**Hand-over after the visit: flat transfer cart, 10 t**

The customer runs a group of die shops and machine works. They move press dies and machine beds between halls on rail carts, and the rails block their forklifts. They want a battery-driven flat cart that runs on bare floors without rails, guided by one person walking with it. They would take 60 a year, built to order.

- Payload 10,000 kg, its centre within 50 mm of the deck's middle each way when travelling.
- Deck at least 2,200 x 1,000 mm, no higher than 620 mm.
- Overall at most 3,000 x 1,400 mm; empty mass at most 2,500 kg, lifted by crane.
- Their load cradles bolt down with M10: four groups of four, 75 across by 160 along, centred 305 to each side and 1,040 fore and aft of the middle. There is also a row of four at 90 pitch across each end, the rows 2,590 apart.
- At least 20 m/min laden.
- It must turn round, laden, in a crossing 4.2 m wide.
- Old concrete, up to 15 mm out of level in a metre, either way. Sills need 40 mm under the cart.
- While a load is set down or worked on, the cart must stand firm: 30 kN at each corner, set by hand, and held for days without power.
- 48 V, as on their other trucks. Four hours' running, then an overnight charge from a 230 V, 16 A socket. Battery ventilation to EN 62485-3.
- It must warn people, stop for obstacles at either end, and be towable when dead.
- Indoors, dusty, 0 to 40 °C.

Price: they expect about €32,000, so it has to leave our works for under €20,000.

We are a plate fabricator. At 60 a year nobody will pay for press tools, and a frame this size can only be machined with portable tools.

The designer's answer:

**What the wheels and frame must carry**

I take 2,250 kg for the empty cart, so 12,250 kg laden. There are two load cases. Travelling, the worst tyre matters. Standing on its corner supports, the frame spans furthest. The four corners at 30 kN give 120 kN, which is just the laden weight.

**Turning in 4.2 m**

A steered axle is the familiar answer. With a wheelbase of about 1,315 mm and 40° of lock, the turning centre lies 1,570 mm off the centre line. The far deck corner then sweeps a circle of about 5.6 m, which is too wide.

Two fixed drive wheels run at different speeds instead, with casters following. The cart turns about the middle of its drive axle, 535 mm ahead of the deck's middle. The far end sweeps a radius of 1,880 mm, or a 3.8 m circle.

**Keeping every tyre on a bad floor**

Four rigid supports would leave a tyre light on twisted concrete, and a light drive tyre loses steering. One caster in the middle would cure that. But its two tyres would carry 12,250 x 535 / 1,240 / 2 = 2,640 kg each in reverse, against 2,000 allowed.

So two twin-wheel casters hang on one welded beam that rocks about a lengthwise 50 mm pin. The four tyres then take about 1,320 kg each in reverse, and up to about 1,700 when the casters swing sideways to turn. Slopes of 15 mm in a metre, opposed front and rear, twist the floor by 1.7°; the rocker has 2° each way before its stops.

The drive tyres take 12,250 x 855 / 1,390 / 2 = 3,770 kg each. A load 50 mm off both ways raises one to about 4,540 kg, against 5,000. With the laden centre a metre up, a floor 15 mm in a metre out of level both ways adds about 250. All tyres are bought 350 mm press-on polyurethane. In each caster the two wheels turn freely against each other, which cuts scrub when it swings.

**A frame from stock plate**

The deck is 9.53 mm plate on two box beams, each 100 mm wide and 120 deep, of 12.7 mm S355. Cross plates carry the axle, the rocker, the bays and the customer's M10 groups. Nearly all of it is laser-cut plate, welded, with no tooling to pay for. Tabs project 90 mm at each end to carry the outer rows of M10 holes.

On its corner supports, with the load bearing at mid-length, the frame sees 98.1 kN x 2.226 m / 4 = 55 kN m, or 30 on one beam when the load lies 50 mm off. The weakest section is where the webs are notched for battery gas. Its modulus at the bottom edge is about 160 cm³, counting only a 100 mm strip of deck, which gives 190 MPa. Shear across the notch adds about 28 and the cart's own weight about 20, so some 240 of 355 MPa. With 300 mm of deck working, the top sees about 120.

**Two drives**

Each wheel has a 2.2 kW, 48 V motor and a bought 66:1 bevel-helical reducer.

- Speed: 1,500 / 66 = 22.7 rpm, or 25 m/min.
- Running: 14 N m x 66 x 0.9 = 830 N m a wheel, so 9.5 kN for both. At an assumed 3 % rolling drag the cart needs 3.6 kN.
- Turning from rest: 45 N m at the motor gives 2,670 N m a wheel, or 12.8 kN m about the axle's middle. I estimate the need at 11 kN m on grippy concrete, still to be tested.

The reducer hangs on the shaft and carries no vehicle weight. Two spherical roller bearings beside each wheel do that. They tolerate 1.5° of tilt, so their pads can stay as drawn bar, drilled on the welded frame through a jig and levelled with shims. At the worst tyre load, running straight, the 42CrMo4 shaft sees 22.3 kN x 115.5 mm on the 64.5 mm left under the wheel's keyway, about 100 MPa. At peak torque the 53 mm left under the reducer's keyway sees about 91 MPa of shear.

A torque arm with a rubber bush takes each reducer's reaction: 2,670 / 0.225 = 11.9 kN. One arm leans 12° forward and the other back, so each has its own pin. A spring-applied brake sits on each motor. Its hand release locks open for towing, and its switch keeps the cart from driving in that state.

**Standing firm at the corners**

Hydraulic legs are quick, but they need a pump and can creep down over days. Self-locking screw jacks hold without power and cost less. Each bought 50 kN jack moves 0.875 mm per handwheel turn. Without friction 30 kN needs 4.2 N m; I expect about 20 N m in practice. The foot travels from 50 mm above the floor to 40 below tyre level. Left- and right-hand jacks make all four handwheels act alike, and each pad swivels on a ball to lie flat.

**Lead-acid, and what it asks**

Lithium would save mass, but the mass limit should be met without it and the price decides for 24 lead-acid cells: 48 V, 250 Ah, 12 kWh. They need topping up, so the tray runs out 820 mm on telescopic slides, through a side door, until it is clear of the deck. The feet go down first.

They also give off gas. Two fans flush the bay with an estimated 64 m³/h during charging, against 11.6 required at 35 A. Notches under the deck drain it at rest, and a partition keeps gas from the switchgear. The connector's pilot contacts open 19 mm before its poles, so these part without current.

**Controls and cables**

The switchgear sits in a side drawer of bent sheet, wired on the bench. Cables leave its back in hanging loops that allow its 230 mm stroke. Most then run through grommets in the cross plates to the motors and to a junction box at each end. Emergency stop, radio stop and brake-release switches act through a two-channel safety relay.

**Castings only where they pay**

Wheel cores, bearing housings and caster heads are sand-cast steel, which needs only patterns. Shafts, pins and caps are turned. Gears, bearings, tyres, jacks, slides and electrics are bought.

**Building and servicing it**

The frame is welded upside down on its deck, then its rocker bosses are bored in line. The rocker goes in with its casters, then the battery cradle and the drawer. Complete drive units bolt up from below, then the jacks, the battery and the skirts. The handwheels go on last. Skirts unbolt along their top edge, the side ones once the handwheels are off; the battery's side also has the door's screws.

**Check against the brief**

- Payload: met by static calculation on a level floor, at the worst tyre and beam section; a load test follows. Before release the buyer has to give the loads' height and the loadings a day, so that we can work out the tyre on a slope and the welds' fatigue. The deck is thin between members, so small feet must stand over beams or cross members. The customer's two front M10 groups would lie over open deck, and the two rear ones 53 mm off the caster beam. So a 19.05 mm cross plate, 45 mm deep, runs between the box beams under the middle of each pair. With a full load 50 mm off both ways one group takes 30 kN, 100 mm from its beam. That is 2.9 kN m, or about 215 of 355 MPa with 100 mm of deck working.
- Deck: met, 2,500 x 1,200 mm at 550 high. M10 pattern: met.
- Overall: met, 2,680 x 1,270 mm over the handwheels and knobs, with the drawer shut.
- Mass: 2,250 kg estimated; to be weighed. Four pins take the slings.
- Speed: met, 25 m/min.
- Guiding: by a bought hand-held radio remote; the cart carries its receiver.
- Turning: the space is met at 3.8 m. The torque margin under full load is thin and to be tested: with the load 50 mm aft I estimate 11.7 of 12.8 kN m. If the cart stalls, the reducers need a higher ratio; up to 74:1 keeps within their 3,000 N m and above 20 m/min.
- Floor: met, 1.7° of 2°. At the stops the swinging tyres clear their surroundings by only about 8 mm.
- Sills: clearance met, 50 mm with the feet up, less the tyres' squash. Climbing them laden is to be tested. From rest, a square 40 mm sill asks 37 kN x 0.111 m = 4.1 kN m of each drive wheel, against 2.67, so such sills get plate ramps, 400 mm long on each side. At 1 in 10 the drive tyres' 74 kN ask 7.4 kN, or 11 with the rolling drag, against 30 at peak torque. They are to be crossed squarely: one drive wheel up alone would tilt the axle by 2.7°, past the rocker's 2°.
- Corners: 30 kN met. Raising the cart clear of the floor with a full load 50 mm off both ways would put about 34 kN on a corner, so lift only centred loads. The full stroke takes 103 turns.
- Voltage: met. Running time: 9.6 kWh usable at about 2.3 kW gives 4.2 h; to be tested, as the drag is assumed. Above 2.4 kW it needs larger cells.
- Charging: 35 A for about 7 h plus the final taper, overnight; to be tested. Ventilation: met by estimate.
- Warning: four lamps and one sounder; to be tested.
- Obstacles: missed. The two sensors at each end, still to be tested, act through the ordinary controller, not the safety relay. To protect people, each end needs a safety laser scanner that stops the cart through that relay, at extra cost. Its range has to be worked out from the stopping distance, and its field must switch with the direction of travel, or the cart couldn't back away from an obstacle; whether it still allows the turn, with (4.2 - 3.8) / 2 = 0.2 m to each wall, must be checked.
- Towing: the brakes lock open by hand; towing is to be tested. Slings on the lifting pins can't hold a laden cart back with its brakes open, so a rigid drawbar pins to the two gussets under either tab, before the brakes are opened. Stopping at 2 m/s² puts 12 kN on each gusset. Turning the cart with 11 kN m, by a bar 1 m long, adds 36 kN, as the gussets stand only 176 mm apart. At 48 kN a 30 mm pin bears on the 12.7 mm plate with 126 MPa, and the plate beyond the hole sees 77 MPa of shear. The drawbar goes out with each cart: two arms of 50 x 50 x 4 tube, forked over the gussets and welded together at an eye for the truck's pin. Each arm sees 67 MPa.
- Dust and temperature: to be tested. The motors are only IP44, which doesn't stop fine dust, so we have to ask for IP54 ones.
- Cost: not costed, so the €20,000 isn't shown; it has to be, scanners included, before release. Lead-acid cells, hand jacks, stock plate and unmachined pads serve it.
- Off-centre loads: at 100 mm off the centre line a drive tyre reaches its rating. From about 300 the frame settles on a rocker stop, and near 400 it tips, so the feet go down for loading. Even then a full load has to come down within the 50 mm that the beams are worked out for: at 400, with the feet 910 mm apart, each foot on that side would take 98.1 / 2 x 855 / 910 + 22.1 / 4 = 52 kN, against 50 for its jack.

The scanners, the sill ramps and the drawbar aren't in the model that follows yet, and we won't release the cart for building without them.

design.py (build123d, millimetres) builds the pieces and their assembly, and ends with product, the parts list, where each made piece names the folder of its shop programs. Its other words: bodies: what moves as one, the first standing still; joins: how the copies of a body hold; joints: a tree, each at 0 in the pose drawn; stops: copies that meet at the end of a range; couples: gears, screws, belts and cables; rolls: how it runs on the floor; cables: drawn only; order: each copy with the way it comes from, and how far; show: about six seconds of the product at work; along: threaded on before the wire is fixed; carries: the load of its use; yearly: how many are made in a year; spec: the ratings, loads, sizes and flows of such a product; drives: what moves each axis; tools: tool points with their payload. Part 1 of 4:

FILE: design.py
"""10T battery trackless transfer cart: 10 t on two drive wheels and two casters, with a screw jack at each corner."""
import math

from build123d import *


# Plate of the shop's stock
SHIM_T, THIN, SHEET, POCKET_T, MOUNT_T, DECK_T, PLATE, HEAVY = 1.21, 1.9, 3.04, 4.76, 6.35, 9.53, 12.7, 19.05
SIDES, ENDS = (1, -1), (-1, 1)  # the control side and the front come first
SIDE_NAMES = ("right", "left")
CORNERS = [(side, end) for end in ENDS for side in SIDES]

# Deck and skirts
DECK_L, DECK_W, DECK_H, DECK_R = 2500, 1200, 550, 20
UNDER = DECK_H - DECK_T
TAB_W, TAB_OUT, TAB_R = 340, 90, 8
TAB_HOLE_PITCH, TAB_HOLE_IN, FIXTURE_AT, FIXTURE_HOLES = 90, 45, (305, 1040), (75, 160)  # M10 for the load's fixtures
GUSSET_X, GUSSET_OUT, GUSSET_LOW = 88, 90, 422
TOW_AT, TOW_D = (50, 478), 31  # the drawbar's 30 mm pins go through the gussets: out from the end plate, height
OVERHANG, SKIRT_LOW, SKIRT_TOP, CORNER_R, SEAM = 20, 80, 533, 50, 2
SKIN_X, SKIN_Y = DECK_W / 2 - OVERHANG, DECK_L / 2 - OVERHANG
FRAME_X, FRAME_Y = SKIN_X - SHEET, SKIN_Y - SHEET
INNER_X, INNER_Y = FRAME_X - PLATE, FRAME_Y - PLATE
END_SEAM, SIDE_SEAM = 385, 1142
END_BOLT, COVER_END_BOLT, COVER_SIDE_BOLT, SIDE_BOLT = (362, 502), (480, 510), (1165, 510), (1120, 515)  # along the wall, height
RAIL_BOLTS = [(-448, 515), (336, 515)]
POCKET_Y, POCKET_W, POCKET_LOW, LUG_Z, LUG_D, LUG_HEAD, LUG_OUT = 795, 240, 435, 488, 40, 64, 565
LUG_DISH = (30, 2)
LAMP_Y, LAMP_Z, LAMP_SCREW = 1024, 477, 42
SENSOR_X, SENSOR_Z, SENSOR_SCREW = 255, 348, 58
SOUND_Z, SOUND_ARCS = 398, [(34, 66), (56, 58), (78, 55)]  # radius and half angle of each slot
ARCH_D, HAND_HOLE = 224, 150
WINDOW_W, WINDOW_LOW, WINDOW_TOP = 630, 118, 408
INLET_X, INLET_AT, EARTH_Z = SKIN_X - 16, (600, 330), 245  # charging inlet, flush with the far side
AERIAL_Y, AERIAL_WAY_Z = 1305, 515  # the aerial hangs under the rear tab

# Frame
BEAM_X, BEAM_W, BEAM_LOW = 455, 100, UNDER - 120
RIB_YS = (-1113, -535, 190, 1113)
CROSS_Y, BAY_BEAM_Y, CHANNEL = -900, 165, (100, 50, 6)
FIXTURE_LOW = 495  # the fixture beams pass over the lamps' conduits and leads
END_HALF, END_LOW, RAIL_LOW, CORNER_RAIL_END = 525, 280, 490, 1180
CLEARANCE = 50
WAY_X, WAY_ZS, WAY_D, CONDUIT_D, RING_X, RING_YS = 250, (385, 460), 50, 20, 480, (720, 890)
RING_DROP, RING_OFF, CROSS_LOW = BEAM_LOW - WAY_ZS[0], 30, UNDER - CHANNEL[0]
VENT_YS, VENT_L, VENT_LOW = (-190, 20, 425), 140, 505
FAN_AT, FAN_SIZE, FAN_T, FAN_BORE, FAN_HUB, FAN_SCREWS = (-100, 455), 80, 25, 76.4, 35, (71.5, 71.5)  # one on each bulkhead, below the notches
SOUNDER_Z, SOUNDER_SCREW, CHARGER_Z, CHARGER_SCREWS = 360, 75, 355, (300, 100)
JUNCTION_X, JUNCTION_Z, JUNCTION_SCREW = 150, 480, 95

# Wheels and drive; along the axle, sizes count from the middle of the cart
WHEEL_D, WHEEL_W, BAND_D, CORE_D, TYRE_PRESS, TYRE_LEAD, RIM_D, HUB_D, WHEEL_WEB, PULLER_R = 350, 150, 304, 280, 0.1, 14, 244, 124, 28, 49
AXLE_Y, AXLE_Z, WHEEL_X = -535, WHEEL_D / 2, 420
SHAFT_D, SHAFT_M5, SHAFT_END, SHAFT_TIP, COLLAR_D, WHEEL_SEAT, STUB_D = 70, 0.02, 28, 567, 80, 72, 60
SHAFT_PITCH, RELIEF_W, CLIP_GROOVE, CLIP_SLOT = 2, 4, 57, 2.15  # M70 x 2; DIN 471 groove
BEARING_OD, BEARING_W, SEAL_OD, SEAL_W, SPACER_L = 125, 31, 100, 10, 25
HOUSING_W, HOUSING_R, HOUSING_OFF, HOUSING_SHOULDER = 72, 95, 83, 17
FOOT_H, FOOT_T, FOOT_L, FOOT_BOLT, SPOT_FACE = 115, 30, 330, 135, 2
CAP_D, CAP_T, CAP_EDGE, CAP_BOLT_R, CAP_SINK, CAP_FLOOR = 200, 14, 6, 80, 8, -2
SPIGOT = HOUSING_W - HOUSING_SHOULDER - BEARING_W
PAD_T, AXLE_PLATE_OFF = 25, 108
PAD_TOP = AXLE_Z + FOOT_H + SHIM_T + PAD_T
COLLAR_END = WHEEL_X - WHEEL_W / 2
COLLAR_START = COLLAR_END - SPACER_L
SLEEVE_END = COLLAR_START - BEARING_W
NUT_FACE = WHEEL_X + WHEEL_W / 2 + SPACER_L + BEARING_W
SHAFT_RELIEF = (SHAFT_D - 3, NUT_FACE - RELIEF_W, NUT_FACE)
REDUCER_X, REDUCER_HALF, REDUCER_FACE, REDUCER_NOSE, ARM_BOLT_R = 141, 105, 99, 200, 71
WHEEL_KEY, REDUCER_KEY = (20, 12, 125, 7.5, 4.9), (18, 11, 160, 7, 4.4)  # DIN 6885: width, height, length, depth in shaft and hub
MOTOR_L, MOTOR_D, FLANGE_W, FLANGE_T, FLANGE_BOLT_R, FLANGE_SPIGOT = 280, 170, 210, 14, 107.5, 180  # IEC B5 250 flange
BRAKE_L, BRAKE_BOLT_R, RELEASE_Z, RELEASE_SWING, ENCODER_BOLT_R, TETHER_T, TETHER_H = 54.9, 66, 28, 10, 37, 0.4, 4
RATIO, MOTOR_NM, MOTOR_START_NM, MOTOR_RPM, EFFICIENCY = 66, 14, 45, 1500, 0.9

# Torque arms
# One leans forward and one back, so that each has a clevis, a bush and a pin of its own. At the peak of 2,670 N m an eye takes 11.9 kN: 90 MPa of bending in the pin, 9.5 MPa on the bush's bore.
ARM_REACH, ARM_LEAN, ARM_END_R, CLEVIS, TOOL_WAY = 225, 12, 47, 51.5, 50
TORQUE_PIN, TORQUE_PIN_L, TORQUE_THREAD = 25, 90, 20  # ISO 7379; the nut tightens on its shoulder and leaves the clevis unsqueezed
BUSH_D, BUSH_L, BOSS_D, BOSS_L = 60, 50, 76, 44
TORQUE_Y, TORQUE_Z = ARM_REACH * math.sin(math.radians(ARM_LEAN)), AXLE_Z + ARM_REACH * math.cos(math.radians(ARM_LEAN))

# Rocker
# Both casters hang on one beam that rocks about a lengthwise pin, so all four wheels bear on a floor that is up to 19 out of level between the casters.
# With 10 t centred, a caster tyre takes 1,300 kg of its 2,000 and a drive tyre 3,800 of its 5,000. Under a load far off the centre line the frame settles on a stop.
PIVOT_Z, PIVOT_D, PIVOT_BUSH_L, PIVOT_FLANGE, PIVOT_PLAY, PIVOT_BELLY, PIN_BOSS_L = 457, 50, 40, (70, 5), 0.5, 62, 28
SHIM_RING, PIVOT_SHIMS = 1, 2  # DIN 988 rings at each end of the rocker; their number is picked to suit both weldments
ROCK, ROCKER_HALF, ROCKER_DEEP, ROCKER_TIP, SEAT_L, STOP_W = 2, 385, 146, 50, 300, 40
ROCKER_TOP = round(UNDER - PLATE - ROCKER_HALF * math.sin(math.radians(ROCK)), 2)
ROCKER_WEB_Y = (SEAT_L + HEAVY) / 2
ROCKER_BAY = ROCKER_WEB_Y + BOSS_L / 2 + PIVOT_FLANGE[1] + PIVOT_PLAY + PIVOT_SHIMS * SHIM_RING + PIN_BOSS_L - HEAVY
KEEPER, KEEPER_T, KEEPER_SLOT, KEEPER_DEEP, KEEPER_BOLT = (120, 30), 7.94, 8.2, 7, 45  # axle holder to DIN 15058
KEEPER_DROP = PIVOT_D / 2 - KEEPER_DEEP + KEEPER[1] / 2

# Twin-wheel casters
# Turning on the spot from rest with 10 t, at a floor friction of 0.7: the casters' four treads scrub with 9.5 kN m about the drive axle and the drive wheels with 1.5; the drives give 12.8.
CASTER_X, CASTER_Y, TRAIL, CAMBER = 275, 780, 75, 1.5
TWIN_W, TWIN_GAP, TWIN_HUB, TWIN_WEB, BALL_OD, BALL_W = 68, 5, 150, 22, 110, 27
TWIN_OFF, FORK_HALF = (TWIN_W + TWIN_GAP) / 2, TWIN_W + 1.5 * TWIN_GAP + SHIM_RING
CROWN_LOW, CROWN_FRONT, CROWN_BACK, LEG_W, KINGPIN_SPIGOT = 360, -85, 120, 130, 60
PIN_D, PIN_PITCH, CONE_OD, CONE_T, SLEEVE_D = 50, 1.5, 90, 21.75, 62
SWIVEL_D, SWIVEL_OD, SWIVEL_T, SWIVEL_LOW, SWIVEL_SEAL, CUP_LOW, CUP_PRESS = 70, 110, 25, 404, 90, 472, 0.05
HEAD_LOW, HEAD_TOP, HEAD_HUB, HEAD_BLEND, HEAD_NIPPLE_Z, PILOT_D, PILOT_H = SWIVEL_LOW - 11, ROCKER_TOP - HEAVY, 140, 12, 448, 110, 30
HEAD_FLANGE, HEAD_FLANGE_T, HEAD_BOLTS = (190, 280), 18, (150, 240)

# Lock nuts that lie down a bore are locked from the face by a tab washer, ISO 2982
LOCK_NUTS = {PIN_D: (70, 11), SHAFT_D: (92, 12)}  # outside, height
TAB_WASHERS = {PIN_D: (61, 74, 1.25, 6, 13), SHAFT_D: (85, 98, 1.5, 8, 17)}  # ring, over the tabs, thickness, width and number of the tabs
TAB_SLOTS = {PIN_D: (7, 3), SHAFT_D: (9, 4)}  # width and depth in the shaft
NUT_SLOT = 3

# Jacks
HAND_Y, HAND_Z, HAND_X, HAND_D = 1050, 215, 610, 250
SPOKE_ANGLE = {-1: 43, 1: 300}
JACK_HANDS = [side * end for side, end in CORNERS]  # -1 right-hand, 1 left-hand: every handwheel draws its foot up clockwise
WORM_OFF, WORM_HALF, WORM_SHOULDER, JACK_TOP, JACK_FLANGE = 63, 140, 107, 110, 18
JACK_Y = HAND_Y + WORM_OFF
JACK_BOLTS, SEAT_FRONT = [(x, y) for y in (-115, 75) for x in (-62, 62)], -138
SCREW_D, SCREW_LEAD, WORM_RATIO, FOOT_UP, FOOT_DOWN = 40, 7, 8, 26, 64
PAD_D, PAD_H, PAD_LOW = 140, 25, 24
# Each pad swivels on a greased ball and lies flat whatever the tilt: at 30 kN only the seat's friction bends the screw, with 150 N m or 47 MPa
FOOT_BALL, FOOT_BALL_Z, BALL_TOP, BALL_LOW, BALL_LAND, BALL_SOCKET, BALL_SINK = 60, 32, 19, -26, 59, 8, -2  # the ball's heights count from its centre
PAD_BOSS, PAD_TOP_Z, PAD_SEAT, PAD_HOLE, PAD_RING_BORE, PAD_RING_SCREW, PAD_TILT = 96, 46, FOOT_BALL + 0.1, 25, 53.5, 39, 17

# Control drawer
BOX_Y, BOX_W, BOX_D, BOX_H, BOX_FACE, BOX_LOW = 190, 580, 310, 230, 630, 143
BOX_BACK, BOX_IN, BOX_OUT = BOX_FACE - BOX_D, BOX_FACE - SKIN_X, 180
BEND_R, LID_LIP, LID_GAP, KNOB_BACK, LID_TABS = 2, 20, 1, 50, (-180, 180)
CONTROL_Z, CONTROL_PITCH, HANDLE_Z, HANDLE_SPAN, LEGEND_T = 268, 75, 212, 96, 1
SLIDE_T, SLIDE_Z, SLIDE_L, SLIDE_SCREWS, SLIDE_ROW = 19, 170, 300, (30, 150, 270), 18
BAY_HALF = BOX_W / 2 + SLIDE_T + SHIM_T
# Inside the drawer: places are (x, y from the drawer's middle)
BACKPLATE_X, BACKPLATE, POSTS, POST_H = 450, (230, 550), (206, 526), 15
BACKPLATE_TOP = BOX_LOW + THIN + POST_H + MOUNT_T
CONTROLLERS, CONTROLLER_SCREWS = [(450, -190), (450, -60)], (164, 104)
CONTACTORS, CONTACTOR_SCREW, FUSE_AT, FUSE_SCREW, CONTROL_FUSE_AT, CONTROL_FUSE_SCREW = [(395, 160), (505, 160)], 42, (430, 243), 55, (512, 208), 29
BOARD_AT, BOARD, BOARD_SCREWS, BOARD_T, BOARD_POST = (480, 62), (140, 90), (130, 80), 1.6, 14
BOARD_PLUGS = {"supply": (-58, -24), "controls": (-58, -7), "commands": (-58, 8), "lamps": (-58, 22), "right brake": (58, -25), "left brake": (58, -6), "safety relay": (58, 19)}
RAIL_Z, RAIL_L, RAIL_SCREWS = 312, 520, (-250, -29, 250)
MODULES = {"converter": (-208, 74, 74, 45), "plc": (-98, 130, 100, 82), "receiver": (10, 70, 90, 66), "terminals": (131, 156, 48, 55), "safety": (232, 22.5, 98, 127)}  # place on the rail, width, height, depth
OUTLET_Z, OUTLET_YS, OUTLET_D = 240, (-125, -30, 70, 155, 243), 40
MAIN, MOTOR_LEAD, MULTICORE, CHARGE_LEAD, LEAD, WIRE = 11, 8, 10, 9, 5, 4  # cables of 35 and 16 mm2, 18 x 0.75, 2 x 6, 2 to 5 cores, panel pairs
ENTRIES = {"motors": [(MOTOR_LEAD, *at) for at in ((-6, -6), (-6, 6), (6, -6), (6, 6))], "front": [(MULTICORE, 0, 8), *((LEAD, y, z) for y in (-7, 7) for z in (-2, -10))],
           "battery": [(MAIN, 0, 0)], "rear": [(MULTICORE, -6, 0), (CHARGE_LEAD, 7, 0), (LEAD, 0, -10)]}  # diameter and place of each cable in its outlet

# Battery, on a cradle that runs out through a door of the far side until the whole tray is clear of the deck
CELL, CELL_GAP, CELL_ROWS, CELL_COLUMNS, POST_OFF, POST_TOP = (101, 198, 275), 0.2, 3, 7, 55, 305  # IEC 60254-2, 5 PzS 250
TRAY_X, TRAY_L, TRAY_W, TRAY_H, TRAY_R, TONGUE, TRAY_BOLT = -161, 697, 717, 345, 4, 48, 200  # the walls stand 37 above the posts
TRAY_LOW, TRAY_END = CLEARANCE + PLATE, TRAY_L / 2 + MOUNT_T
EYE_D, EYE_AT = 36, (253, 302)  # above the cells' lids, between their posts
BEARER_W, BEARER_XS, TRAY_BOLT_X, CRADLE_T, CRADLE_TOP = 80, (-520, -160, 160), -538, 7.94, 122
CRADLE_HALF = TRAY_W / 2 + SHEET + 6
RUNNER_T, RUNNER_Z, RUNNER_L, RUNNER_X, BATTERY_OUT = 29, 88, 1080, 535, 820
TRACK_SCREWS, CRADLE_SCREWS = (40, 380, 680, 820, 950, 1040), (380, 540, 760, 900, 1000)  # from the inner end of the rails
BATTERY_HALF = CRADLE_HALF + CRADLE_T + RUNNER_T + SHIM_T
BATTERY_Y = BOX_Y + BAY_HALF - BATTERY_HALF
PARTITION_X, PARTITION_LOW = 212, 128
WELL_W = CELL_COLUMNS * CELL[0] - CELL_ROWS * CELL[1]  # the room that the last three cells leave takes the connector
PLUG_AT, PLUG_BODY, PLUG_POLE, SOCKET_SCREW, PLUG_SCREW = (-(CELL[1] + CELL_GAP) / 2, 230), (60, 40), 13, 42, 38
PLUG_NOSE, PILOT_NOSE, PILOT_PINS = 22, 3, (16, 34)  # the pilot contacts part 19 before the poles
MAIN_FUSE_AT, FUSE_WAY, FUSE_WAY_D, TRAY_HANDLE_AT = (-110, 322), 80, CONDUIT_D - 4, (60, 322)
DOOR_HALF, DOOR_TOP, DOOR_SWING, DOOR_SLOTS, DOOR_SLOT_Z = BATTERY_HALF + 12, 422, 120, 38, 375
HINGE_ZS, HINGE_OFF, HINGE_T, HINGE_SCREW, LATCH_AT = (140, 300), 7, 3, (20, 18), (BATTERY_HALF - 30, 250)
DOOR_SCREWS = [(DOOR_HALF + SEAM / 2 + HINGE_SCREW[0], z + way * HINGE_SCREW[1]) for z in HINGE_ZS for way in (-1, 1)]

UP = (Align.CENTER, Align.CENTER, Align.MIN)
CUT = Mode.SUBTRACT


# Features that the pieces share

def rod(d, low, high, mode=Mode.ADD):
    with Locations((0, 0, low)):
        Cylinder(d / 2, high - low, align=UP, mode=mode)


def block(x0, x1, y0, y1, z0, z1, mode=Mode.ADD):
    with Locations((x0, y0, z0)):
        Box(x1 - x0, y1 - y0, z1 - z0, align=Align.MIN, mode=mode)


def field(x0, x1, y0, y1, r=0, mode=Mode.ADD):
    with Locations(((x0 + x1) / 2, (y0 + y1) / 2)):
        RectangleRounded(x1 - x0, y1 - y0, r, mode=mode) if r else Rectangle(x1 - x0, y1 - y0, mode=mode)


def holes(d, *places):
    with Locations(*places):
        Circle(d / 2, mode=CUT)


def spun(*points):
    """A solid of revolution about Z through (r, z) points."""
    with BuildPart() as solid:
        with BuildSketch(Plane.XZ):
            Polygon(*points, align=None)
        revolve(axis=Axis.Z)
    return solid.part


def sleeve(bore, outside, low, high, edge=0.5):
    a, b = bore / 2, outside / 2
    return spun((a + edge, low), (b - edge, low), (b, low + edge), (b, high - edge), (b - edge, high), (a + edge, high), (a, high - edge), (a, low + edge))


def groove(root, low, high):
    return spun((root / 2, low), (root, low), (root, high), (root / 2, high))


def u_section(width, height, t, r):
    """A channel of sheet, open at the top, with its underside on y = 0."""
    with BuildSketch() as section:
        field(-width / 2, width / 2, 0, height + 2 * (r + t), r + t)
        field(t - width / 2, width / 2 - t, t, height + 2 * (r + t), r, CUT)
        field(-width, width, 0, height, mode=Mode.INTERSECT)
    return section.sketch


def l_section(base, height, t, r):
    """An angle of sheet: the heel at the origin, the base toward -x, the flange up."""
    with BuildSketch() as section:
        field(-base - 2 * (r + t), 0, 0, height + 2 * (r + t), r + t)
        field(-base - 2 * (r + t), -t, t, height + 2 * (r + t), r, CUT)
        field(-base, 1, -1, height, mode=Mode.INTERSECT)
    return section.sketch


def both(x, y):
    return [(-x, y), (x, y)]


def ring(radius, count, start=0):
    return [(radius * math.cos(a), radius * math.sin(a)) for a in (math.radians(start + 360 * k / count) for k in range(count))]


def grid(size, at=(0, 0)):
    return [(at[0] + i * size[0] / 2, at[1] + j * size[1] / 2) for i in (-1, 1) for j in (-1, 1)]


# Deck and frame: one weldment

def make_deck():
    with BuildPart() as deck:
        with BuildSketch():
            RectangleRounded(DECK_W, DECK_L, DECK_R)
            RectangleRounded(TAB_W, DECK_L + 2 * TAB_OUT, TAB_R)
            with GridLocations(TAB_HOLE_PITCH, DECK_L + 2 * (TAB_OUT - TAB_HOLE_IN), 4, 2):
                Circle(5, mode=CUT)
            with GridLocations(2 * FIXTURE_AT[0], 2 * FIXTURE_AT[1], 2, 2):
                holes(10, *grid(FIXTURE_HOLES))
        extrude(amount=DECK_T)
    return deck.part


def make_tab_plate():
    with BuildPart() as plate:
        with BuildSketch() as outline:
            field(-TAB_W / 2, TAB_W / 2, FRAME_Y - DECK_L / 2 - TAB_OUT, 0)
            fillet(outline.vertices().group_by(Axis.Y)[0], TAB_R)
            with Locations((0, FRAME_Y - DECK_L / 2 - TAB_OUT + TAB_HOLE_IN)), GridLocations(TAB_HOLE_PITCH, 0, 4, 1):
                Circle(5.5, mode=CUT)
            holes(6, (0, FRAME_Y - AERIAL_Y))  # for the aerial
        extrude(amount=HEAVY)
    return plate.part


def make_tab_gusset():
    with BuildPart() as gusset:
        with BuildSketch():
            top = UNDER - HEAVY
            Polygon((0, GUSSET_LOW), (GUSSET_OUT / 2, GUSSET_LOW), (GUSSET_OUT, GUSSET_LOW + GUSSET_OUT / 2), (GUSSET_OUT, top), (0, top), align=None)
            holes(TOW_D, TOW_AT)
        extrude(amount=PLATE)
    return gusset.part


def gas_vents():
    """Notches of 148 cm2 right under the deck drain the battery's hydrogen to the far side. On charge the two fans flush the bay with 64 m3/h, half their free flow; EN 62485-3 asks 11.6 at 35 A."""
    for y in VENT_YS:
        field(y - VENT_L / 2, y + VENT_L / 2, VENT_LOW, DECK_H + 20, 10, CUT)


def make_beam_web():
    with BuildPart() as web:
        with BuildSketch():
            field(-INNER_Y, INNER_Y, BEAM_LOW + PLATE, UNDER)
            holes(LUG_D + 0.4, *both(POCKET_Y, LUG_Z))
            holes(CONDUIT_D + 0.4, *both(LAMP_Y, LAMP_Z))
            gas_vents()
        extrude(amount=PLATE)
    return web.part


def make_beam_flange():
    with BuildPart() as flange:
        with BuildSketch():
            Rectangle(BEAM_W, 2 * INNER_Y)
            holes(6, *[place for y in RING_YS for place in both(RING_X - BEAM_X, y)])
        extrude(amount=PLATE)
    return flange.part


def make_beam_rib():
    with BuildPart() as rib:
        with BuildSketch() as outline:
            field(PLATE - BEAM_W / 2, BEAM_W / 2 - PLATE, BEAM_LOW + PLATE, UNDER)
            chamfer(outline.vertices(), 8)  # the corners clear the welds and vent the box
        extrude(amount=PLATE)
    return rib.part


def make_end_plate():
    with BuildPart() as plate:
        with BuildSketch():
            field(-END_HALF, END_HALF, END_LOW, UNDER)
            holes(12, *both(*END_BOLT), *both(*COVER_END_BOLT))
            holes(CONDUIT_D - 4, (0, AERIAL_WAY_Z))  # way of the aerial's lead
            holes(PIVOT_D + 4, (0, PIVOT_Z))  # the boring bar and the rocker's pin go in through here
            holes(124, (0, SOUNDER_Z - 4))
            holes(6, *both(SOUNDER_SCREW, SOUNDER_Z), *grid(CHARGER_SCREWS, (0, CHARGER_Z)))
            holes(6, *[(JUNCTION_X + d, JUNCTION_Z) for d in (-JUNCTION_SCREW, JUNCTION_SCREW)])
            holes(5, *grid((2 * SENSOR_X, 2 * SENSOR_SCREW), (0, SENSOR_Z)))
            with Locations(*both(SENSOR_X, SENSOR_Z)):
                RectangleRounded(36, 102, 3, mode=CUT)
        extrude(amount=PLATE)
    return plate.part


def beam_notches_and_ways():
    for side in SIDES:  # the inner webs locate the plate, and the outer ones have room
        field(*sorted((side * (BEAM_X - BEAM_W / 2 - 0.1), side * (BEAM_X + BEAM_W / 2 + 1))), BEAM_LOW, DECK_H, mode=CUT)
    holes(WAY_D, *[(WAY_X, z) for z in WAY_ZS])


def make_axle_plate():
    with BuildPart() as plate:
        with BuildSketch():
            field(-INNER_X, INNER_X, PAD_TOP, UNDER)
            beam_notches_and_ways()
            for x in (-WHEEL_X, WHEEL_X):  # room for what the tread picks up
                field(x - WHEEL_W / 2 - 5, x + WHEEL_W / 2 + 5, PAD_TOP - 20, PAD_TOP + 25, 12, CUT)
        extrude(amount=PLATE)
    return plate.part


def drawer_slide_holes():
    holes(6.6, *[(BOX_BACK - BOX_IN + x, SLIDE_Z) for x in SLIDE_SCREWS])


def make_bulkhead():
    with BuildPart() as plate:
        with BuildSketch() as outline:
            field(-INNER_X, INNER_X, CLEARANCE, UNDER)
            chamfer(outline.vertices().group_by(Axis.Y)[0], 29)
            beam_notches_and_ways()
            drawer_slide_holes()
            holes(11, *[(RUNNER_X - x, RUNNER_Z) for x in TRACK_SCREWS])
            holes(FAN_BORE, FAN_AT)
            holes(4.5, *grid(FAN_SCREWS, FAN_AT))
            field(-INNER_X - 10, 10 - INNER_X, LATCH_AT[1] - 45, LATCH_AT[1] + 45, 3, CUT)  # the door's cam turns in here, behind the post
        extrude(amount=PLATE)
    return plate.part


def make_partition():
    """Keeps the battery's gas away from the drawer's contacts."""
    y, z = PLUG_AT[0], TRAY_LOW + PLUG_AT[1]
    with BuildPart() as plate:
        with BuildSketch():
            field(-BATTERY_HALF, BATTERY_HALF, PARTITION_LOW, UNDER)
            with Locations((y, z)):
                Rectangle(PLUG_BODY[0] + 2, PLUG_BODY[1] + 2, mode=CUT)
            holes(5, (y, z - PLUG_SCREW), (y, z + PLUG_SCREW))
        extrude(amount=MOUNT_T)
    return plate.part


def make_drawer_wall():
    with BuildPart() as plate:
        with BuildSketch():
            field(PARTITION_X + MOUNT_T, INNER_X, PARTITION_LOW, UNDER)
            beam_notches_and_ways()
            drawer_slide_holes()
        extrude(amount=PLATE)
    return plate.part


def make_door_post():
    with BuildPart() as post:
        with BuildSketch():
            field(BATTERY_HALF, BATTERY_HALF + 50, SKIRT_LOW, RAIL_LOW)
            holes(6, *DOOR_SCREWS)
        extrude(amount=PLATE)
    return post.part


def make_caster_beam():
    """Two of them carry the rocker's pin."""
    with BuildPart() as beam:
        with BuildSketch():
            field(BEAM_W / 2 - BEAM_X, BEAM_X - BEAM_W / 2, BEAM_LOW, UNDER)
            Polygon((-150, BEAM_LOW), *both(60, PIVOT_Z - PIVOT_BELLY), (150, BEAM_LOW), align=None)
            holes(BOSS_D + 0.4, (0, PIVOT_Z))
            holes(12, *both(KEEPER_BOLT, PIVOT_Z - KEEPER_DROP))
        extrude(amount=HEAVY)
    return beam.part


def make_pin_boss():
    """Welded into each caster beam, flush on the outside; its inner end takes the rocker's thrust through shim rings."""
    with BuildPart() as boss:
        add(sleeve(PIVOT_D, BOSS_D, 0, PIN_BOSS_L, 1))
    return boss.part


def make_rocker_stop():
    with BuildPart() as stop:
        with BuildSketch() as outline:
            Rectangle(STOP_W, 2 * ROCKER_BAY)
            chamfer(outline.vertices(), 8)  # the corners clear the welds
        extrude(amount=PLATE)
    return stop.part


def make_lamp_conduit():
    with BuildPart() as conduit:
        rod(CONDUIT_D, BEAM_X - BEAM_W / 2 - 10, FRAME_X - 2)
        rod(CONDUIT_D - 4, 0, FRAME_X, CUT)
    return conduit.part


def make_inlet_plate():
    with BuildPart() as plate:
        with BuildSketch() as outline:
            field(BOX_Y + BAY_HALF + PLATE, INLET_AT[0] + 45, EARTH_Z - 25, INLET_AT[1] + 45)
            fillet(outline.vertices().group_by(Axis.X)[-1], 10)
            holes(48.5, INLET_AT)
            holes(6, (INLET_AT[0], EARTH_Z))
        extrude(amount=DECK_T)
    return plate.part


def channel_section():
    high, wide, wall = CHANNEL
    with BuildSketch(Plane.YZ) as section:
        field(-high / 2, high / 2, 0, wide)
        field(wall - high / 2, high / 2 - wall, wall, wide, mode=CUT)
    return section.sketch


def make_cross_beam():
    high, _, wall = CHANNEL
    with BuildPart() as beam:
        extrude(channel_section(), amount=BEAM_X - BEAM_W / 2, both=True)
        with Locations(*[Plane((x, -high / 2, RING_OFF), z_dir=(0, 1, 0)) for x in (-REDUCER_X, REDUCER_X)]):
            rod(6, 0, wall, CUT)  # for the cable rings
    return beam.part


def make_bay_beam():
    with BuildPart() as beam:
        extrude(channel_section(), amount=(PARTITION_X + BEAM_X - BEAM_W / 2) / 2, both=True)
    return beam.part


def make_fixture_beam():
    """One lies under the middle of each pair of the load's M10 groups."""
    with BuildPart() as beam:
        with BuildSketch():
            field(BEAM_W / 2 - BEAM_X, BEAM_X - BEAM_W / 2, FIXTURE_LOW, UNDER)
        extrude(amount=HEAVY)
    return beam.part


def make_pad_web():
    with BuildPart() as web:
        with BuildSketch():
            field(PLATE / 2 - AXLE_PLATE_OFF, AXLE_PLATE_OFF - PLATE / 2, PAD_TOP, UNDER)
            holes(TOOL_WAY, *both(TORQUE_Y, TORQUE_Z))  # the reamer, the torque bolts and their sockets go in through here
        extrude(amount=PLATE)
    return web.part


def torque_lug(forward, rearward):
    with BuildPart() as lug:
        with BuildSketch():
            field(PLATE / 2 - AXLE_PLATE_OFF, AXLE_PLATE_OFF - PLATE / 2, TORQUE_Z - 45, UNDER)
            holes(forward, (-TORQUE_Y, TORQUE_Z))
            holes(rearward, (TORQUE_Y, TORQUE_Z))
        extrude(amount=HEAVY)
    return lug.part


def make_torque_lug():
    """The middle cheek of both clevises."""
    return torque_lug(TORQUE_PIN, TORQUE_PIN)


def make_clevis_cheek():
    """The outer cheek takes one drive's pin, and lets the other's nut pass."""
    return torque_lug(TORQUE_PIN, TOOL_WAY)


def make_bearing_pad():  # left as drawn bar: shims level the housings, and their spherical bearings take 1.5 degrees
    with BuildPart() as pad:
        Box(FOOT_L, HOUSING_W - 2, PAD_T, align=UP)
        with Locations(*both(FOOT_BOLT, 0)):
            rod(20, 0, PAD_T, CUT)
    return pad.part


def make_housing_shim():  # its thickness is picked to suit the welded frame
    with BuildPart() as shim:
        with BuildSketch():
            RectangleRounded(FOOT_L, HOUSING_W - 2, 3)
            holes(22, *both(FOOT_BOLT, 0))
        extrude(amount=SHIM_T)
    return shim.part


def make_jack_seat():
    with BuildPart() as seat:
        with BuildSketch():
            field(-90, 90, SEAT_FRONT, INNER_Y - JACK_Y)
            holes(90, (0, 0))
            holes(16, *JACK_BOLTS)
        extrude(amount=HEAVY)
    return seat.part


def make_jack_post():
    with BuildPart() as post:
        with BuildSketch():
            field(JACK_Y + SEAT_FRONT, INNER_Y, HAND_Z + JACK_TOP + HEAVY, BEAM_LOW)
        extrude(amount=PLATE)
    return post.part


def make_side_rail():
    with BuildPart() as rail:
        with BuildSketch():
            half = POCKET_Y - POCKET_W / 2 - POCKET_T
            field(-half, half, RAIL_LOW, UNDER)
            holes(12, *RAIL_BOLTS)
            gas_vents()
        extrude(amount=PLATE)
    return rail.part


def make_corner_rail():
    with BuildPart() as rail:
        with BuildSketch():
            field(POCKET_Y + POCKET_W / 2 + POCKET_T, CORNER_RAIL_END, POCKET_LOW + 5, UNDER)
            holes(12, SIDE_BOLT, COVER_SIDE_BOLT)
            holes(CONDUIT_D + 1, (LAMP_Y, LAMP_Z))
            holes(4, (LAMP_Y - LAMP_SCREW, LAMP_Z), (LAMP_Y + LAMP_SCREW, LAMP_Z))
        extrude(amount=PLATE)
    return rail.part


def make_lifting_pocket():
    with BuildPart() as pocket:
        section = u_section(POCKET_W + 2 * POCKET_T, UNDER - POCKET_LOW + POCKET_T, POCKET_T, 6)
        extrude(Plane.YZ * section, amount=(FRAME_X - BEAM_X - BEAM_W / 2) / 2, both=True)
    return pocket.part


def make_lifting_pin():
    length, r, head = LUG_OUT - BEAM_X + BEAM_W / 2 + 10, LUG_D / 2, LUG_HEAD / 2
    with BuildPart() as pin:
        add(spun((0, -length), (r - 2, -length), (r, 2 - length), (r, -15), (r + 3, -12), (head - 1, -12), (head, -11), (head, -3), (head - 3, 0), (0, 0)))
        rod(LUG_DISH[0], -LUG_DISH[1], 0, CUT)
    return pin.part


# Skirts

def side_skirt_outline():
    with BuildSketch() as outline:
        field(SEAM / 2 - SIDE_SEAM, SIDE_SEAM - SEAM / 2, SKIRT_LOW, SKIRT_TOP)
        for y in (-POCKET_Y, POCKET_Y):
            field(y - POCKET_W / 2, y + POCKET_W / 2, POCKET_LOW, DECK_H + 20, 12, CUT)
        with Locations(*both(LAMP_Y, LAMP_Z)):
            RectangleRounded(108, 62, 10, mode=CUT)
        holes(HAND_HOLE, *both(HAND_Y, HAND_Z))
        holes(ARCH_D, (AXLE_Y, AXLE_Z))
        fillet(outline.vertices().filter_by(lambda v: abs(v.Y - SKIRT_LOW) < 0.1 and abs(v.X - AXLE_Y) < ARCH_D), 3)
        holes(13.5, *both(*SIDE_BOLT), *RAIL_BOLTS)
    return outline.sketch


def make_control_side_skirt():
    with BuildPart() as skirt:
        with BuildSketch():
            add(side_skirt_outline())
            field(BOX_Y - WINDOW_W / 2, BOX_Y + WINDOW_W / 2, WINDOW_LOW, WINDOW_TOP, 12, CUT)
        extrude(amount=SHEET)
    return skirt.part


def make_battery_side_skirt():
    with BuildPart() as skirt:
        with BuildSketch():
            add(side_skirt_outline())
            holes(76, INLET_AT)
            gas_vents()
            field(BATTERY_Y - DOOR_HALF - SEAM, BATTERY_Y + DOOR_HALF + SEAM, 0, DOOR_TOP + SEAM, 5, CUT)
            holes(6.6, *[(BATTERY_Y - y, z) for y, z in DOOR_SCREWS], *[(BATTERY_Y + y, z) for y, z in DOOR_SCREWS[::3]])
        extrude(amount=SHEET)
    return skirt.part


def make_battery_door():
    with BuildPart() as door:
        with BuildSketch():
            field(-DOOR_HALF, DOOR_HALF, SKIRT_LOW, DOOR_TOP, 3)
            holes(22.3, LATCH_AT)
            with Locations((0, DOOR_SLOT_Z)), GridLocations(20, 0, DOOR_SLOTS, 1):
                SlotOverall(60, 10, rotation=90, mode=CUT)  # air for the battery's bay
        extrude(amount=SHEET)
    return door.part


def make_end_panel():
    with BuildPart() as panel:
        with BuildSketch():
            field(SEAM / 2 - END_SEAM, END_SEAM - SEAM / 2, SKIRT_LOW, SKIRT_TOP)
            field(-TAB_W / 2 - 10, TAB_W / 2 + 10, UNDER - HEAVY - 10, DECK_H, mode=CUT)
            for x in (-GUSSET_X, GUSSET_X):
                field(x - 20, x + 20, GUSSET_LOW - 11, DECK_H, 3, CUT)
            with Locations(*both(SENSOR_X, SENSOR_Z)):
                RectangleRounded(38, 106, 3, mode=CUT)
            for radius, half in SOUND_ARCS:
                with BuildLine(mode=Mode.PRIVATE) as middle:
                    CenterArc((0, SOUND_Z), radius, 270 - half, 2 * half)
                SlotArc(middle.edges()[0], 10, mode=CUT)
            holes(13.5, *both(*END_BOLT))
        extrude(amount=SHEET)
    return panel.part


def corner_cover(hand):
    """The end leg lies on z = 0, the side leg rises from it; y is the height, times the hand."""
    with BuildPart() as cover:
        section = l_section(SKIN_X - END_SEAM - SEAM / 2, SKIN_Y - SIDE_SEAM - SEAM / 2, SHEET, CORNER_R - SHEET)
        extrude(Plane.XZ.offset(-hand * SKIRT_LOW) * section, amount=SKIRT_TOP - SKIRT_LOW, dir=(0, hand, 0))
        with Locations((COVER_END_BOLT[0] - SKIN_X, hand * COVER_END_BOLT[1])):
            rod(13.5, 0, SHEET, CUT)
        with Locations(Plane((0, hand * COVER_SIDE_BOLT[1], SKIN_Y - COVER_SIDE_BOLT[0]), z_dir=(-1, 0, 0))):
            rod(13.5, 0, SHEET, CUT)
    return cover.part


def make_left_corner_cover():
    return corner_cover(1)


def make_right_corner_cover():
    return corner_cover(-1)


# Wheels and drive

def wheel_dishes(width, hub, web):
    """The two drafted hollows between hub and rim."""
    half, draft = width / 2, math.tan(math.radians(4))
    lean, past = (half - web / 2) * draft, 10 * draft
    with BuildPart() as dishes:
        with BuildSketch(Plane.XZ) as section:
            Polygon((hub / 2 - past, half + 10), (hub / 2 + lean, web / 2), (RIM_D / 2 - lean, web / 2), (RIM_D / 2 + past, half + 10), align=None)
            fillet(section.vertices().group_by(Axis.Y)[0], 12)
            mirror(about=Plane.XZ)
        revolve(axis=Axis.Z)
    return dishes.part


def wheel_blank(bore, width):
    """The rim starts with a land that leads the tyre onto its seat."""
    a, seat, land, half = bore / 2, (CORE_D + TYRE_PRESS) / 2, CORE_D / 2 - 0.4, width / 2
    return spun((a + 1, -half), (seat - 1, -half), (seat, 1 - half), (seat, half - TYRE_LEAD), (land, half - TYRE_LEAD + 2), (land, half - 1), (land - 1, half), (a + 1, half), (a, half - 1), (a, 1 - half))


def make_drive_wheel_core():
    with BuildPart() as core:
        add(wheel_blank(WHEEL_SEAT, WHEEL_W))
        add(wheel_dishes(WHEEL_W, HUB_D, WHEEL_WEB), mode=CUT)
        block(0, WHEEL_SEAT / 2 + WHEEL_KEY[4], -WHEEL_KEY[0] / 2, WHEEL_KEY[0] / 2, -WHEEL_W, WHEEL_W, CUT)
        with Locations(*ring(PULLER_R, 2, 90)):
            rod(12, WHEEL_W / 2 - 26, WHEEL_W / 2, CUT)  # threads for a puller
    return core.part


def make_caster_wheel_core():
    half, seat, r = TWIN_W / 2, TWIN_W / 2 - BALL_W, BALL_OD / 2 - 0.015
    with BuildPart() as core:
        add(wheel_blank(BALL_OD - 12, TWIN_W))
        add(wheel_dishes(TWIN_W, TWIN_HUB, TWIN_WEB), mode=CUT)
        for way in (1, -1):  # seats of a 6310, N7
            add(spun((0, way * seat), (r, way * seat), (r, way * (half - 1)), (r + 1, way * half), (0, way * half)), mode=CUT)
    return core.part


def tab_slot(d, face, tip):
    """Takes the inner tab of a lock washer, from the shaft's end down to the face that the washer lies on."""
    width, deep = TAB_SLOTS[d]
    with BuildSketch(Plane((d / 2 - deep, 0, 0), (0, 0, 1), (1, 0, 0))) as slot:
        with Locations(((face + tip + width) / 2, 0)):
            SlotCenterToCenter(tip + width - face - 1, width)
    return slot.sketch, deep + 1


def make_drive_shaft():
    """It steps down both ways from the collar, so that each bearing and the wheel are pressed over their own seat only."""
    stub, seat, collar, hub, thread = STUB_D / 2 - 0.01, (SHAFT_D + SHAFT_M5) / 2, COLLAR_D / 2, (WHEEL_SEAT + SHAFT_M5) / 2, SHAFT_D / 2
    with BuildPart() as shaft:
        add(spun((0, SHAFT_END), (stub - 1, SHAFT_END), (stub, SHAFT_END + 1), (stub, SLEEVE_END + 0.5), (seat - 1, SLEEVE_END + 0.5), (seat, SLEEVE_END + 1.5), (seat, COLLAR_START),
                 (collar - 1, COLLAR_START), (collar, COLLAR_START + 2), (collar, COLLAR_END), (hub, COLLAR_END), (hub, COLLAR_END + WHEEL_W - 4), (hub - 0.3, COLLAR_END + WHEEL_W - 1),
                 (seat, COLLAR_END + WHEEL_W - 1), (seat, NUT_FACE - 1), (thread, NUT_FACE - 1), (thread, SHAFT_TIP - 1.5), (thread - 1.5, SHAFT_TIP), (0, SHAFT_TIP)))
        add(groove(CLIP_GROOVE, REDUCER_X - REDUCER_HALF - CLIP_SLOT, REDUCER_X - REDUCER_HALF), mode=CUT)
        add(groove(*SHAFT_RELIEF), mode=CUT)
        for (width, _, length, deep, _), d, z in ((WHEEL_KEY, WHEEL_SEAT, WHEEL_X), (REDUCER_KEY, STUB_D, REDUCER_X)):
            with BuildSketch(Plane((d / 2 - deep, 0, z), (0, 0, 1), (1, 0, 0))):
                SlotOverall(length, width)
            extrude(amount=deep + 1, mode=CUT)
        extrude(*tab_slot(SHAFT_D, NUT_FACE, SHAFT_TIP), mode=CUT)
    return shaft.part


def make_seal_sleeve():
    """Lies between the inner bearing and the reducer; the seal of the cap runs on it."""
    with BuildPart() as spacer:
        add(sleeve(STUB_D + 0.04, COLLAR_D, REDUCER_X + REDUCER_HALF, SLEEVE_END, 1))
    return spacer.part


def make_wheel_spacer():
    """The outer housing's seal runs on it; the chamfer leads the lip on."""
    with BuildPart() as spacer:
        add(sleeve(SHAFT_D + 0.1, COLLAR_D, 0, SPACER_L, 1))
    return spacer.part


def housing_casting(foot_stock=0, face_stock=0):
    """Barrel and foot, drafted from the parting in the middle."""
    with BuildPart() as casting:
        with BuildSketch(Plane.XY.offset(HOUSING_W / 2)) as outline:
            Circle(HOUSING_R)
            field(FOOT_H - FOOT_T, FOOT_H + foot_stock, -FOOT_L / 2, FOOT_L / 2, 5)
            fillet(outline.vertices().filter_by(lambda v: abs(v.X - FOOT_H + FOOT_T) < 0.1 and abs(v.Y) < HOUSING_R), 20)
        extrude(amount=HOUSING_W / 2 + face_stock, both=True, taper=1.5)
    return casting.part


NIPPLE_Z = HOUSING_SHOULDER + BEARING_W / 2  # over the bearing's grease groove


def make_bearing_housing():
    seat, seal = BEARING_OD / 2, SEAL_OD / 2
    with BuildPart() as housing:
        add(housing_casting(3))
        block(FOOT_H, FOOT_H + 10, -FOOT_L, FOOT_L, 0, HOUSING_W, CUT)
        add(spun((0, 0), (seal + 1, 0), (seal, 1), (seal, HOUSING_SHOULDER), (seat, HOUSING_SHOULDER), (seat, HOUSING_W - 1), (seat + 1, HOUSING_W), (0, HOUSING_W)), mode=CUT)
        with Locations(*[Plane((FOOT_H, y, HOUSING_W / 2), z_dir=(-1, 0, 0)) for y in (-FOOT_BOLT, FOOT_BOLT)]):
            rod(22, 0, FOOT_T, CUT)
            rod(40, FOOT_T - SPOT_FACE, FOOT_T + 5, CUT)
        with Locations(*ring(CAP_BOLT_R, 6)):
            rod(8, HOUSING_W - 22, HOUSING_W, CUT)
        with Locations(Plane((0, 0, NIPPLE_Z), z_dir=(0, 1, 0))):
            rod(18, HOUSING_R - 2, HOUSING_R + 5, CUT)
            rod(10, HOUSING_R - 14, HOUSING_R, CUT)
            rod(4, 0, HOUSING_R, CUT)
    return housing.part


def cap_screw_holes():
    with Locations(*ring(CAP_BOLT_R, 6)):
        rod(9, 0, CAP_T, CUT)
        rod(15, CAP_T - CAP_SINK, CAP_T, CUT)


def make_hub_cap():
    r, spigot, room, end = CAP_D / 2, BEARING_OD / 2 - 0.05, SEAL_OD / 2, 0.1 - SPIGOT  # the flange seats first, on sealant
    with BuildPart() as cap:
        add(spun((0, CAP_FLOOR), (room, CAP_FLOOR), (room, end + 1), (room + 1, end), (spigot - 1, end), (spigot, end + 1), (spigot, 0), (r - 1, 0), (r, 1), (r, CAP_T), (0, CAP_T)))
        fillet(cap.edges().group_by(Axis.Z)[-1], CAP_EDGE)
        cap_screw_holes()
    return cap.part


def make_seal_cap():
    r, spigot, seal, end = HOUSING_R - 1, BEARING_OD / 2 - 0.05, SEAL_OD / 2, 0.5 - SPIGOT  # the inner bearing floats
    with BuildPart() as cap:
        add(spun((seal, end + 1), (seal + 1, end), (spigot - 1, end), (spigot, end + 1), (spigot, 0), (r - 1, 0), (r, 1), (r, CAP_T - 1), (r - 1, CAP_T), (seal + 1, CAP_T), (seal, CAP_T - 1)))
        cap_screw_holes()
    return cap.part


ARM_BOLTS, ARM_HOLES = ring(ARM_BOLT_R, 8, 22.5), ring(ARM_BOLT_R, 8, 22.5 - ARM_LEAN)


def make_torque_arm():
    with BuildPart() as arm:
        with BuildSketch():
            Circle(ARM_BOLT_R + 21)
            Polygon((30, -80), (ARM_REACH, -ARM_END_R), (ARM_REACH, ARM_END_R), (30, 80), align=None)
            with Locations((ARM_REACH, 0)):
                Circle(ARM_END_R)
            holes(90, (0, 0))
            holes(13.5, *ARM_HOLES)
            holes(BOSS_D + 0.4, (ARM_REACH, 0))
        extrude(amount=PLATE)
    return arm.part


def make_bush_boss():
    """Welded into the torque arms and the rocker's webs, it holds a bush over its length."""
    with BuildPart() as boss:
        add(sleeve(BUSH_D, BOSS_D, 0, BOSS_L, 1))
    return boss.part


def make_encoder_plate():
    with BuildPart() as plate:
        with BuildSketch():
            Circle(BRAKE_BOLT_R + 10)
            holes(30, (0, 0))
            holes(6.6, *ring(BRAKE_BOLT_R, 3, 90))
            holes(4, *ring(ENCODER_BOLT_R, 3, 90))
        extrude(amount=MOUNT_T)
    return plate.part


# Rocker and casters

def make_rocker_web():
    top, low, land = PIVOT_Z + ROCKER_DEEP / 2, PIVOT_Z - ROCKER_DEEP / 2, ROCKER_HALF - STOP_W
    half = [(60, low), (ROCKER_HALF, ROCKER_TOP - ROCKER_TIP), (ROCKER_HALF, ROCKER_TOP), (land, ROCKER_TOP), (60, top)]
    with BuildPart() as web:
        with BuildSketch():
            Polygon(*half, *[(-x, z) for x, z in half[::-1]], align=None)
            holes(BOSS_D + 0.4, (0, PIVOT_Z))
        extrude(amount=HEAVY)
    return web.part


def make_caster_seat():
    with BuildPart() as seat:
        with BuildSketch():
            Rectangle(2 * (ROCKER_HALF - CASTER_X), SEAT_L)
            holes(PILOT_D + 0.6, (0, 0))
            holes(16, *grid(HEAD_BOLTS))
        extrude(amount=HEAVY)
    return seat.part


PIVOT_TIP, PIVOT_END, PIVOT_PULLER = -2 * (ROCKER_BAY + HEAVY) - 3, KEEPER_SLOT + 12, 24

def make_rocker_pin():
    """The rear beam's outer face lies on z = 0; the keeper's slot faces +x."""
    r = PIVOT_D / 2 - 0.025
    with BuildPart() as pin:
        add(spun((0, PIVOT_TIP), (r - 1.5, PIVOT_TIP), (r, PIVOT_TIP + 3), (r, PIVOT_END - 1), (r - 1, PIVOT_END), (0, PIVOT_END)))
        block(PIVOT_D / 2 - KEEPER_DEEP, PIVOT_D, -PIVOT_D, PIVOT_D, 0, KEEPER_SLOT, CUT)
        rod(12, PIVOT_END - PIVOT_PULLER, PIVOT_END, CUT)  # thread for a puller
    return pin.part


def make_keeper_plate():
    with BuildPart() as keeper:
        with BuildSketch():
            RectangleRounded(*KEEPER, 3)
            holes(13, *both(KEEPER_BOLT, 0))
        extrude(amount=KEEPER_T)
    return keeper.part


def make_fork_crown():
    with BuildPart() as crown:
        with BuildSketch():
            field(-FORK_HALF - HEAVY - 12, FORK_HALF + HEAVY + 12, CROWN_FRONT, CROWN_BACK, 15)
            holes(KINGPIN_SPIGOT + 0.4, (0, 0))
        extrude(amount=HEAVY)
    return crown.part


def make_fork_leg():
    with BuildPart() as leg:
        with BuildSketch() as outline:
            front, back, low = CROWN_BACK - 10 - LEG_W, CROWN_BACK - 10, AXLE_Z - 55
            Polygon((front, CROWN_LOW), (front, CROWN_LOW - 90), (TRAIL - 40, low), (TRAIL + 50, low), (back, CROWN_LOW), align=None)
            fillet(outline.vertices().group_by(Axis.Y)[0], 45)
            holes(PIN_D, (TRAIL, AXLE_Z))
        extrude(amount=HEAVY)
    return leg.part


KINGPIN_FLANGE, KINGPIN_FACE = HEAD_LOW - 3, CUP_LOW + CONE_T
KINGPIN_TIP = KINGPIN_FACE + 15
KINGPIN_RELIEF = (PIN_D - 2.5, KINGPIN_FACE - 1 - RELIEF_W, KINGPIN_FACE - 1)


def make_kingpin():
    crown, spigot, collar, seat, stem = CROWN_LOW + HEAVY, KINGPIN_SPIGOT / 2, SWIVEL_SEAL / 2, SWIVEL_D / 2 - 0.01, PIN_D / 2 - 0.01
    seat_top = SWIVEL_LOW + SWIVEL_T + 4
    with BuildPart() as pin:
        add(spun((0, CROWN_LOW + 3), (spigot - 3, CROWN_LOW + 3), (spigot, CROWN_LOW + 6), (spigot, crown), (69, crown), (70, crown + 1), (70, KINGPIN_FLANGE), (collar, KINGPIN_FLANGE),
                 (collar, SWIVEL_LOW - 2), (collar - 1, SWIVEL_LOW), (seat, SWIVEL_LOW), (seat, seat_top), (stem, CUP_LOW - 4), (stem, KINGPIN_TIP - 1.5), (stem - 1.5, KINGPIN_TIP), (0, KINGPIN_TIP)))
        add(groove(*KINGPIN_RELIEF), mode=CUT)
        extrude(*tab_slot(PIN_D, KINGPIN_FACE, KINGPIN_TIP), mode=CUT)
    return pin.part


def head_flange(stock=0):
    """Drafted from the parting in its top face."""
    with BuildPart() as flange:
        with BuildSketch(Plane.XY.offset(HEAD_TOP)) as outline:
            RectangleRounded(*HEAD_FLANGE, 20)
        extrude(outline.sketch, amount=-HEAD_FLANGE_T - stock, taper=2)
        if stock:
            extrude(outline.sketch, amount=stock, taper=2)
    return flange.part


def make_caster_head():
    """A closed hub: the nipple fills the room between both bearings, a cap shuts it above and a seal below, whose lip faces outward and lets spent grease pass."""
    lower, upper, pilot, hub = (SWIVEL_OD - CUP_PRESS) / 2, (CONE_OD - CUP_PRESS) / 2, PILOT_D / 2, HEAD_HUB / 2
    under, top = HEAD_TOP - HEAD_FLANGE_T, HEAD_TOP + PILOT_H
    with BuildPart() as head:
        add(head_flange())
        add(spun((0, HEAD_LOW), (hub - 1, HEAD_LOW), (hub, HEAD_LOW + 1), (hub, under - HEAD_BLEND), (hub + HEAD_BLEND, under), (pilot, HEAD_TOP), (pilot, top - 1), (pilot - 1, top), (0, top)))
        add(spun((0, HEAD_LOW), (lower + 1, HEAD_LOW), (lower, HEAD_LOW + 1), (lower, SWIVEL_LOW + SWIVEL_T), (lower - 6, SWIVEL_LOW + SWIVEL_T), (upper - 6, CUP_LOW - 12), (upper - 6, CUP_LOW),
                 (upper, CUP_LOW), (upper, top - 1), (upper + 1, top), (0, top)), mode=CUT)
        with Locations(*grid(HEAD_BOLTS)):
            rod(17.5, under, HEAD_TOP, CUT)
        with Locations(Plane((0, 0, HEAD_NIPPLE_Z), z_dir=(1, 0, 0))):
            rod(10, hub - 12, hub, CUT)
            rod(6, 0, hub, CUT)
    return head.part


AXLE_HALF, AXLE_FLATS = FORK_HALF + HEAVY, 55
AXLE_RELIEF = (PIN_D - 2.5, AXLE_HALF - 1 - RELIEF_W, AXLE_HALF - 1)


def make_caster_axle():
    r, tip = PIN_D / 2 - 0.015, AXLE_HALF + 15
    with BuildPart() as axle:
        add(spun((0, -AXLE_HALF - 10), (31, -AXLE_HALF - 10), (32, -AXLE_HALF - 9), (32, -AXLE_HALF), (r, -AXLE_HALF), (r, tip - 1.5), (r - 1.5, tip), (0, tip)))
        add(groove(*AXLE_RELIEF), mode=CUT)
        block(-40, 40, -AXLE_FLATS / 2, AXLE_FLATS / 2, -2 * AXLE_HALF, tip, Mode.INTERSECT)  # a spanner holds it against its nut
    return axle.part


def make_caster_spacer():
    with BuildPart() as spacer:
        add(sleeve(PIN_D + 0.1, SLEEVE_D, -TWIN_GAP / 2, TWIN_GAP / 2))
    return spacer.part


def make_distance_sleeve():  # as long as the shoulder between a wheel's two bearings
    with BuildPart() as distance:
        add(sleeve(PIN_D + 0.1, SLEEVE_D, BALL_W - TWIN_W / 2, TWIN_W / 2 - BALL_W))
    return distance.part


# Swivel feet

def make_foot_pad():
    r, boss, seat = PAD_D / 2, PAD_BOSS / 2, PAD_SEAT / 2
    with BuildPart() as pad:
        add(spun((0, 0), (r - 2, 0), (r, 2), (r, PAD_H - 2), (r - 2, PAD_H), (boss + 3, PAD_H), (boss, PAD_H + 3), (boss, PAD_TOP_Z - 1), (boss - 1, PAD_TOP_Z), (0, PAD_TOP_Z)))
        with Locations((0, 0, FOOT_BALL_Z)):
            Sphere(seat, arc_size2=0, align=None, mode=CUT)
        add(spun((0, FOOT_BALL_Z), (seat, FOOT_BALL_Z), (seat, PAD_TOP_Z - 1), (seat + 1, PAD_TOP_Z), (0, PAD_TOP_Z)), mode=CUT)
        rod(PAD_HOLE, 0, FOOT_BALL_Z, CUT)  # drains the seat, and lets the ball's screw in
        with Locations(*ring(PAD_RING_SCREW, 3, 90)):
            rod(6, PAD_TOP_Z - 15, PAD_TOP_Z, CUT)
    return pad.part


def make_foot_ball():
    socket = SCREW_D / 2 + 0.05
    with BuildPart() as ball:
        Sphere(FOOT_BALL / 2)
        rod(BALL_LAND, BALL_LOW, BALL_TOP, Mode.INTERSECT)  # the land round its middle is chucked, and then holds grease
        add(spun((0, BALL_LOW), (10, BALL_LOW), (10, BALL_SINK), (6.75, BALL_SINK), (6.75, BALL_TOP - BALL_SOCKET), (socket, BALL_TOP - BALL_SOCKET), (socket, BALL_TOP - 1), (socket + 1, BALL_TOP), (0, BALL_TOP)), mode=CUT)
    return ball.part


def make_pad_ring():
    """The lifted pad hangs on the ball by this."""
    with BuildPart() as keeper:
        with BuildSketch():
            Circle(PAD_BOSS / 2)
            holes(PAD_RING_BORE, (0, 0))
            holes(6.6, *ring(PAD_RING_SCREW, 3, 90))
        extrude(amount=POCKET_T)
    return keeper.part


# Battery tray and cradle

def make_battery_tray():
    with BuildPart() as tray:
        extrude(Plane.YZ.offset(TRAY_L / 2 + 12) * u_section(TRAY_W + 2 * SHEET, TRAY_H, SHEET, TRAY_R), amount=-TRAY_L - 24)
        with BuildSketch():  # the tongue that is bolted down
            field(-TRAY_L / 2 - TONGUE, 0, -TRAY_BOLT - 50, TRAY_BOLT + 50, 10)
            holes(13.5, *[(TRAY_BOLT_X - TRAY_X, y) for y in (-TRAY_BOLT, TRAY_BOLT)])
        extrude(amount=SHEET)
    return tray.part


def tray_end_outline():
    with BuildSketch() as outline:
        field(-TRAY_W / 2, TRAY_W / 2, SHEET, TRAY_H)
        fillet(outline.vertices().group_by(Axis.Y)[0], TRAY_R)
        holes(EYE_D, *both(*EYE_AT))
    return outline.sketch


def make_tray_end():
    """The inner end carries the battery's half of the connector."""
    with BuildPart() as end:
        with BuildSketch():
            add(tray_end_outline())
            with Locations(PLUG_AT):
                Rectangle(PLUG_BODY[0] + 2, PLUG_BODY[1] + 2, mode=CUT)
                holes(5, *both(SOCKET_SCREW, 0))
        extrude(amount=MOUNT_T)
    return end.part


def make_tray_front():
    """The end behind the door carries the main fuse and the handle."""
    with BuildPart() as end:
        with BuildSketch():
            add(tray_end_outline())
            with Locations(MAIN_FUSE_AT):
                holes(5, *both(FUSE_SCREW, 0))
                holes(FUSE_WAY_D, *both(FUSE_WAY, 0))
            with Locations(TRAY_HANDLE_AT):
                holes(4.5, *both(HANDLE_SPAN / 2, 0))
        extrude(amount=MOUNT_T)
    return end.part


def make_tray_well():
    """Fills the gap in the last row, so that the cells stand tight, and houses the connector."""
    with BuildPart() as well:
        extrude(Plane.YZ * u_section(WELL_W, CELL[0], SHEET, TRAY_R), amount=CELL[2] / 2, both=True)
    return well.part


def make_battery_bearer():
    with BuildPart() as bearer:
        with BuildSketch():
            Rectangle(BEARER_W, 2 * CRADLE_HALF)
            holes(12, *[(TRAY_BOLT_X - BEARER_XS[0], y) for y in (-TRAY_BOLT, TRAY_BOLT)])
        extrude(amount=PLATE)
    return bearer.part


def make_cradle_side():
    with BuildPart() as side:
        with BuildSketch():
            field(BEARER_XS[0] - BEARER_W / 2, BEARER_XS[-1] + BEARER_W / 2, CLEARANCE, CRADLE_TOP)
            holes(9, *[(RUNNER_X - x, RUNNER_Z) for x in CRADLE_SCREWS])
        extrude(amount=CRADLE_T)
    return side.part
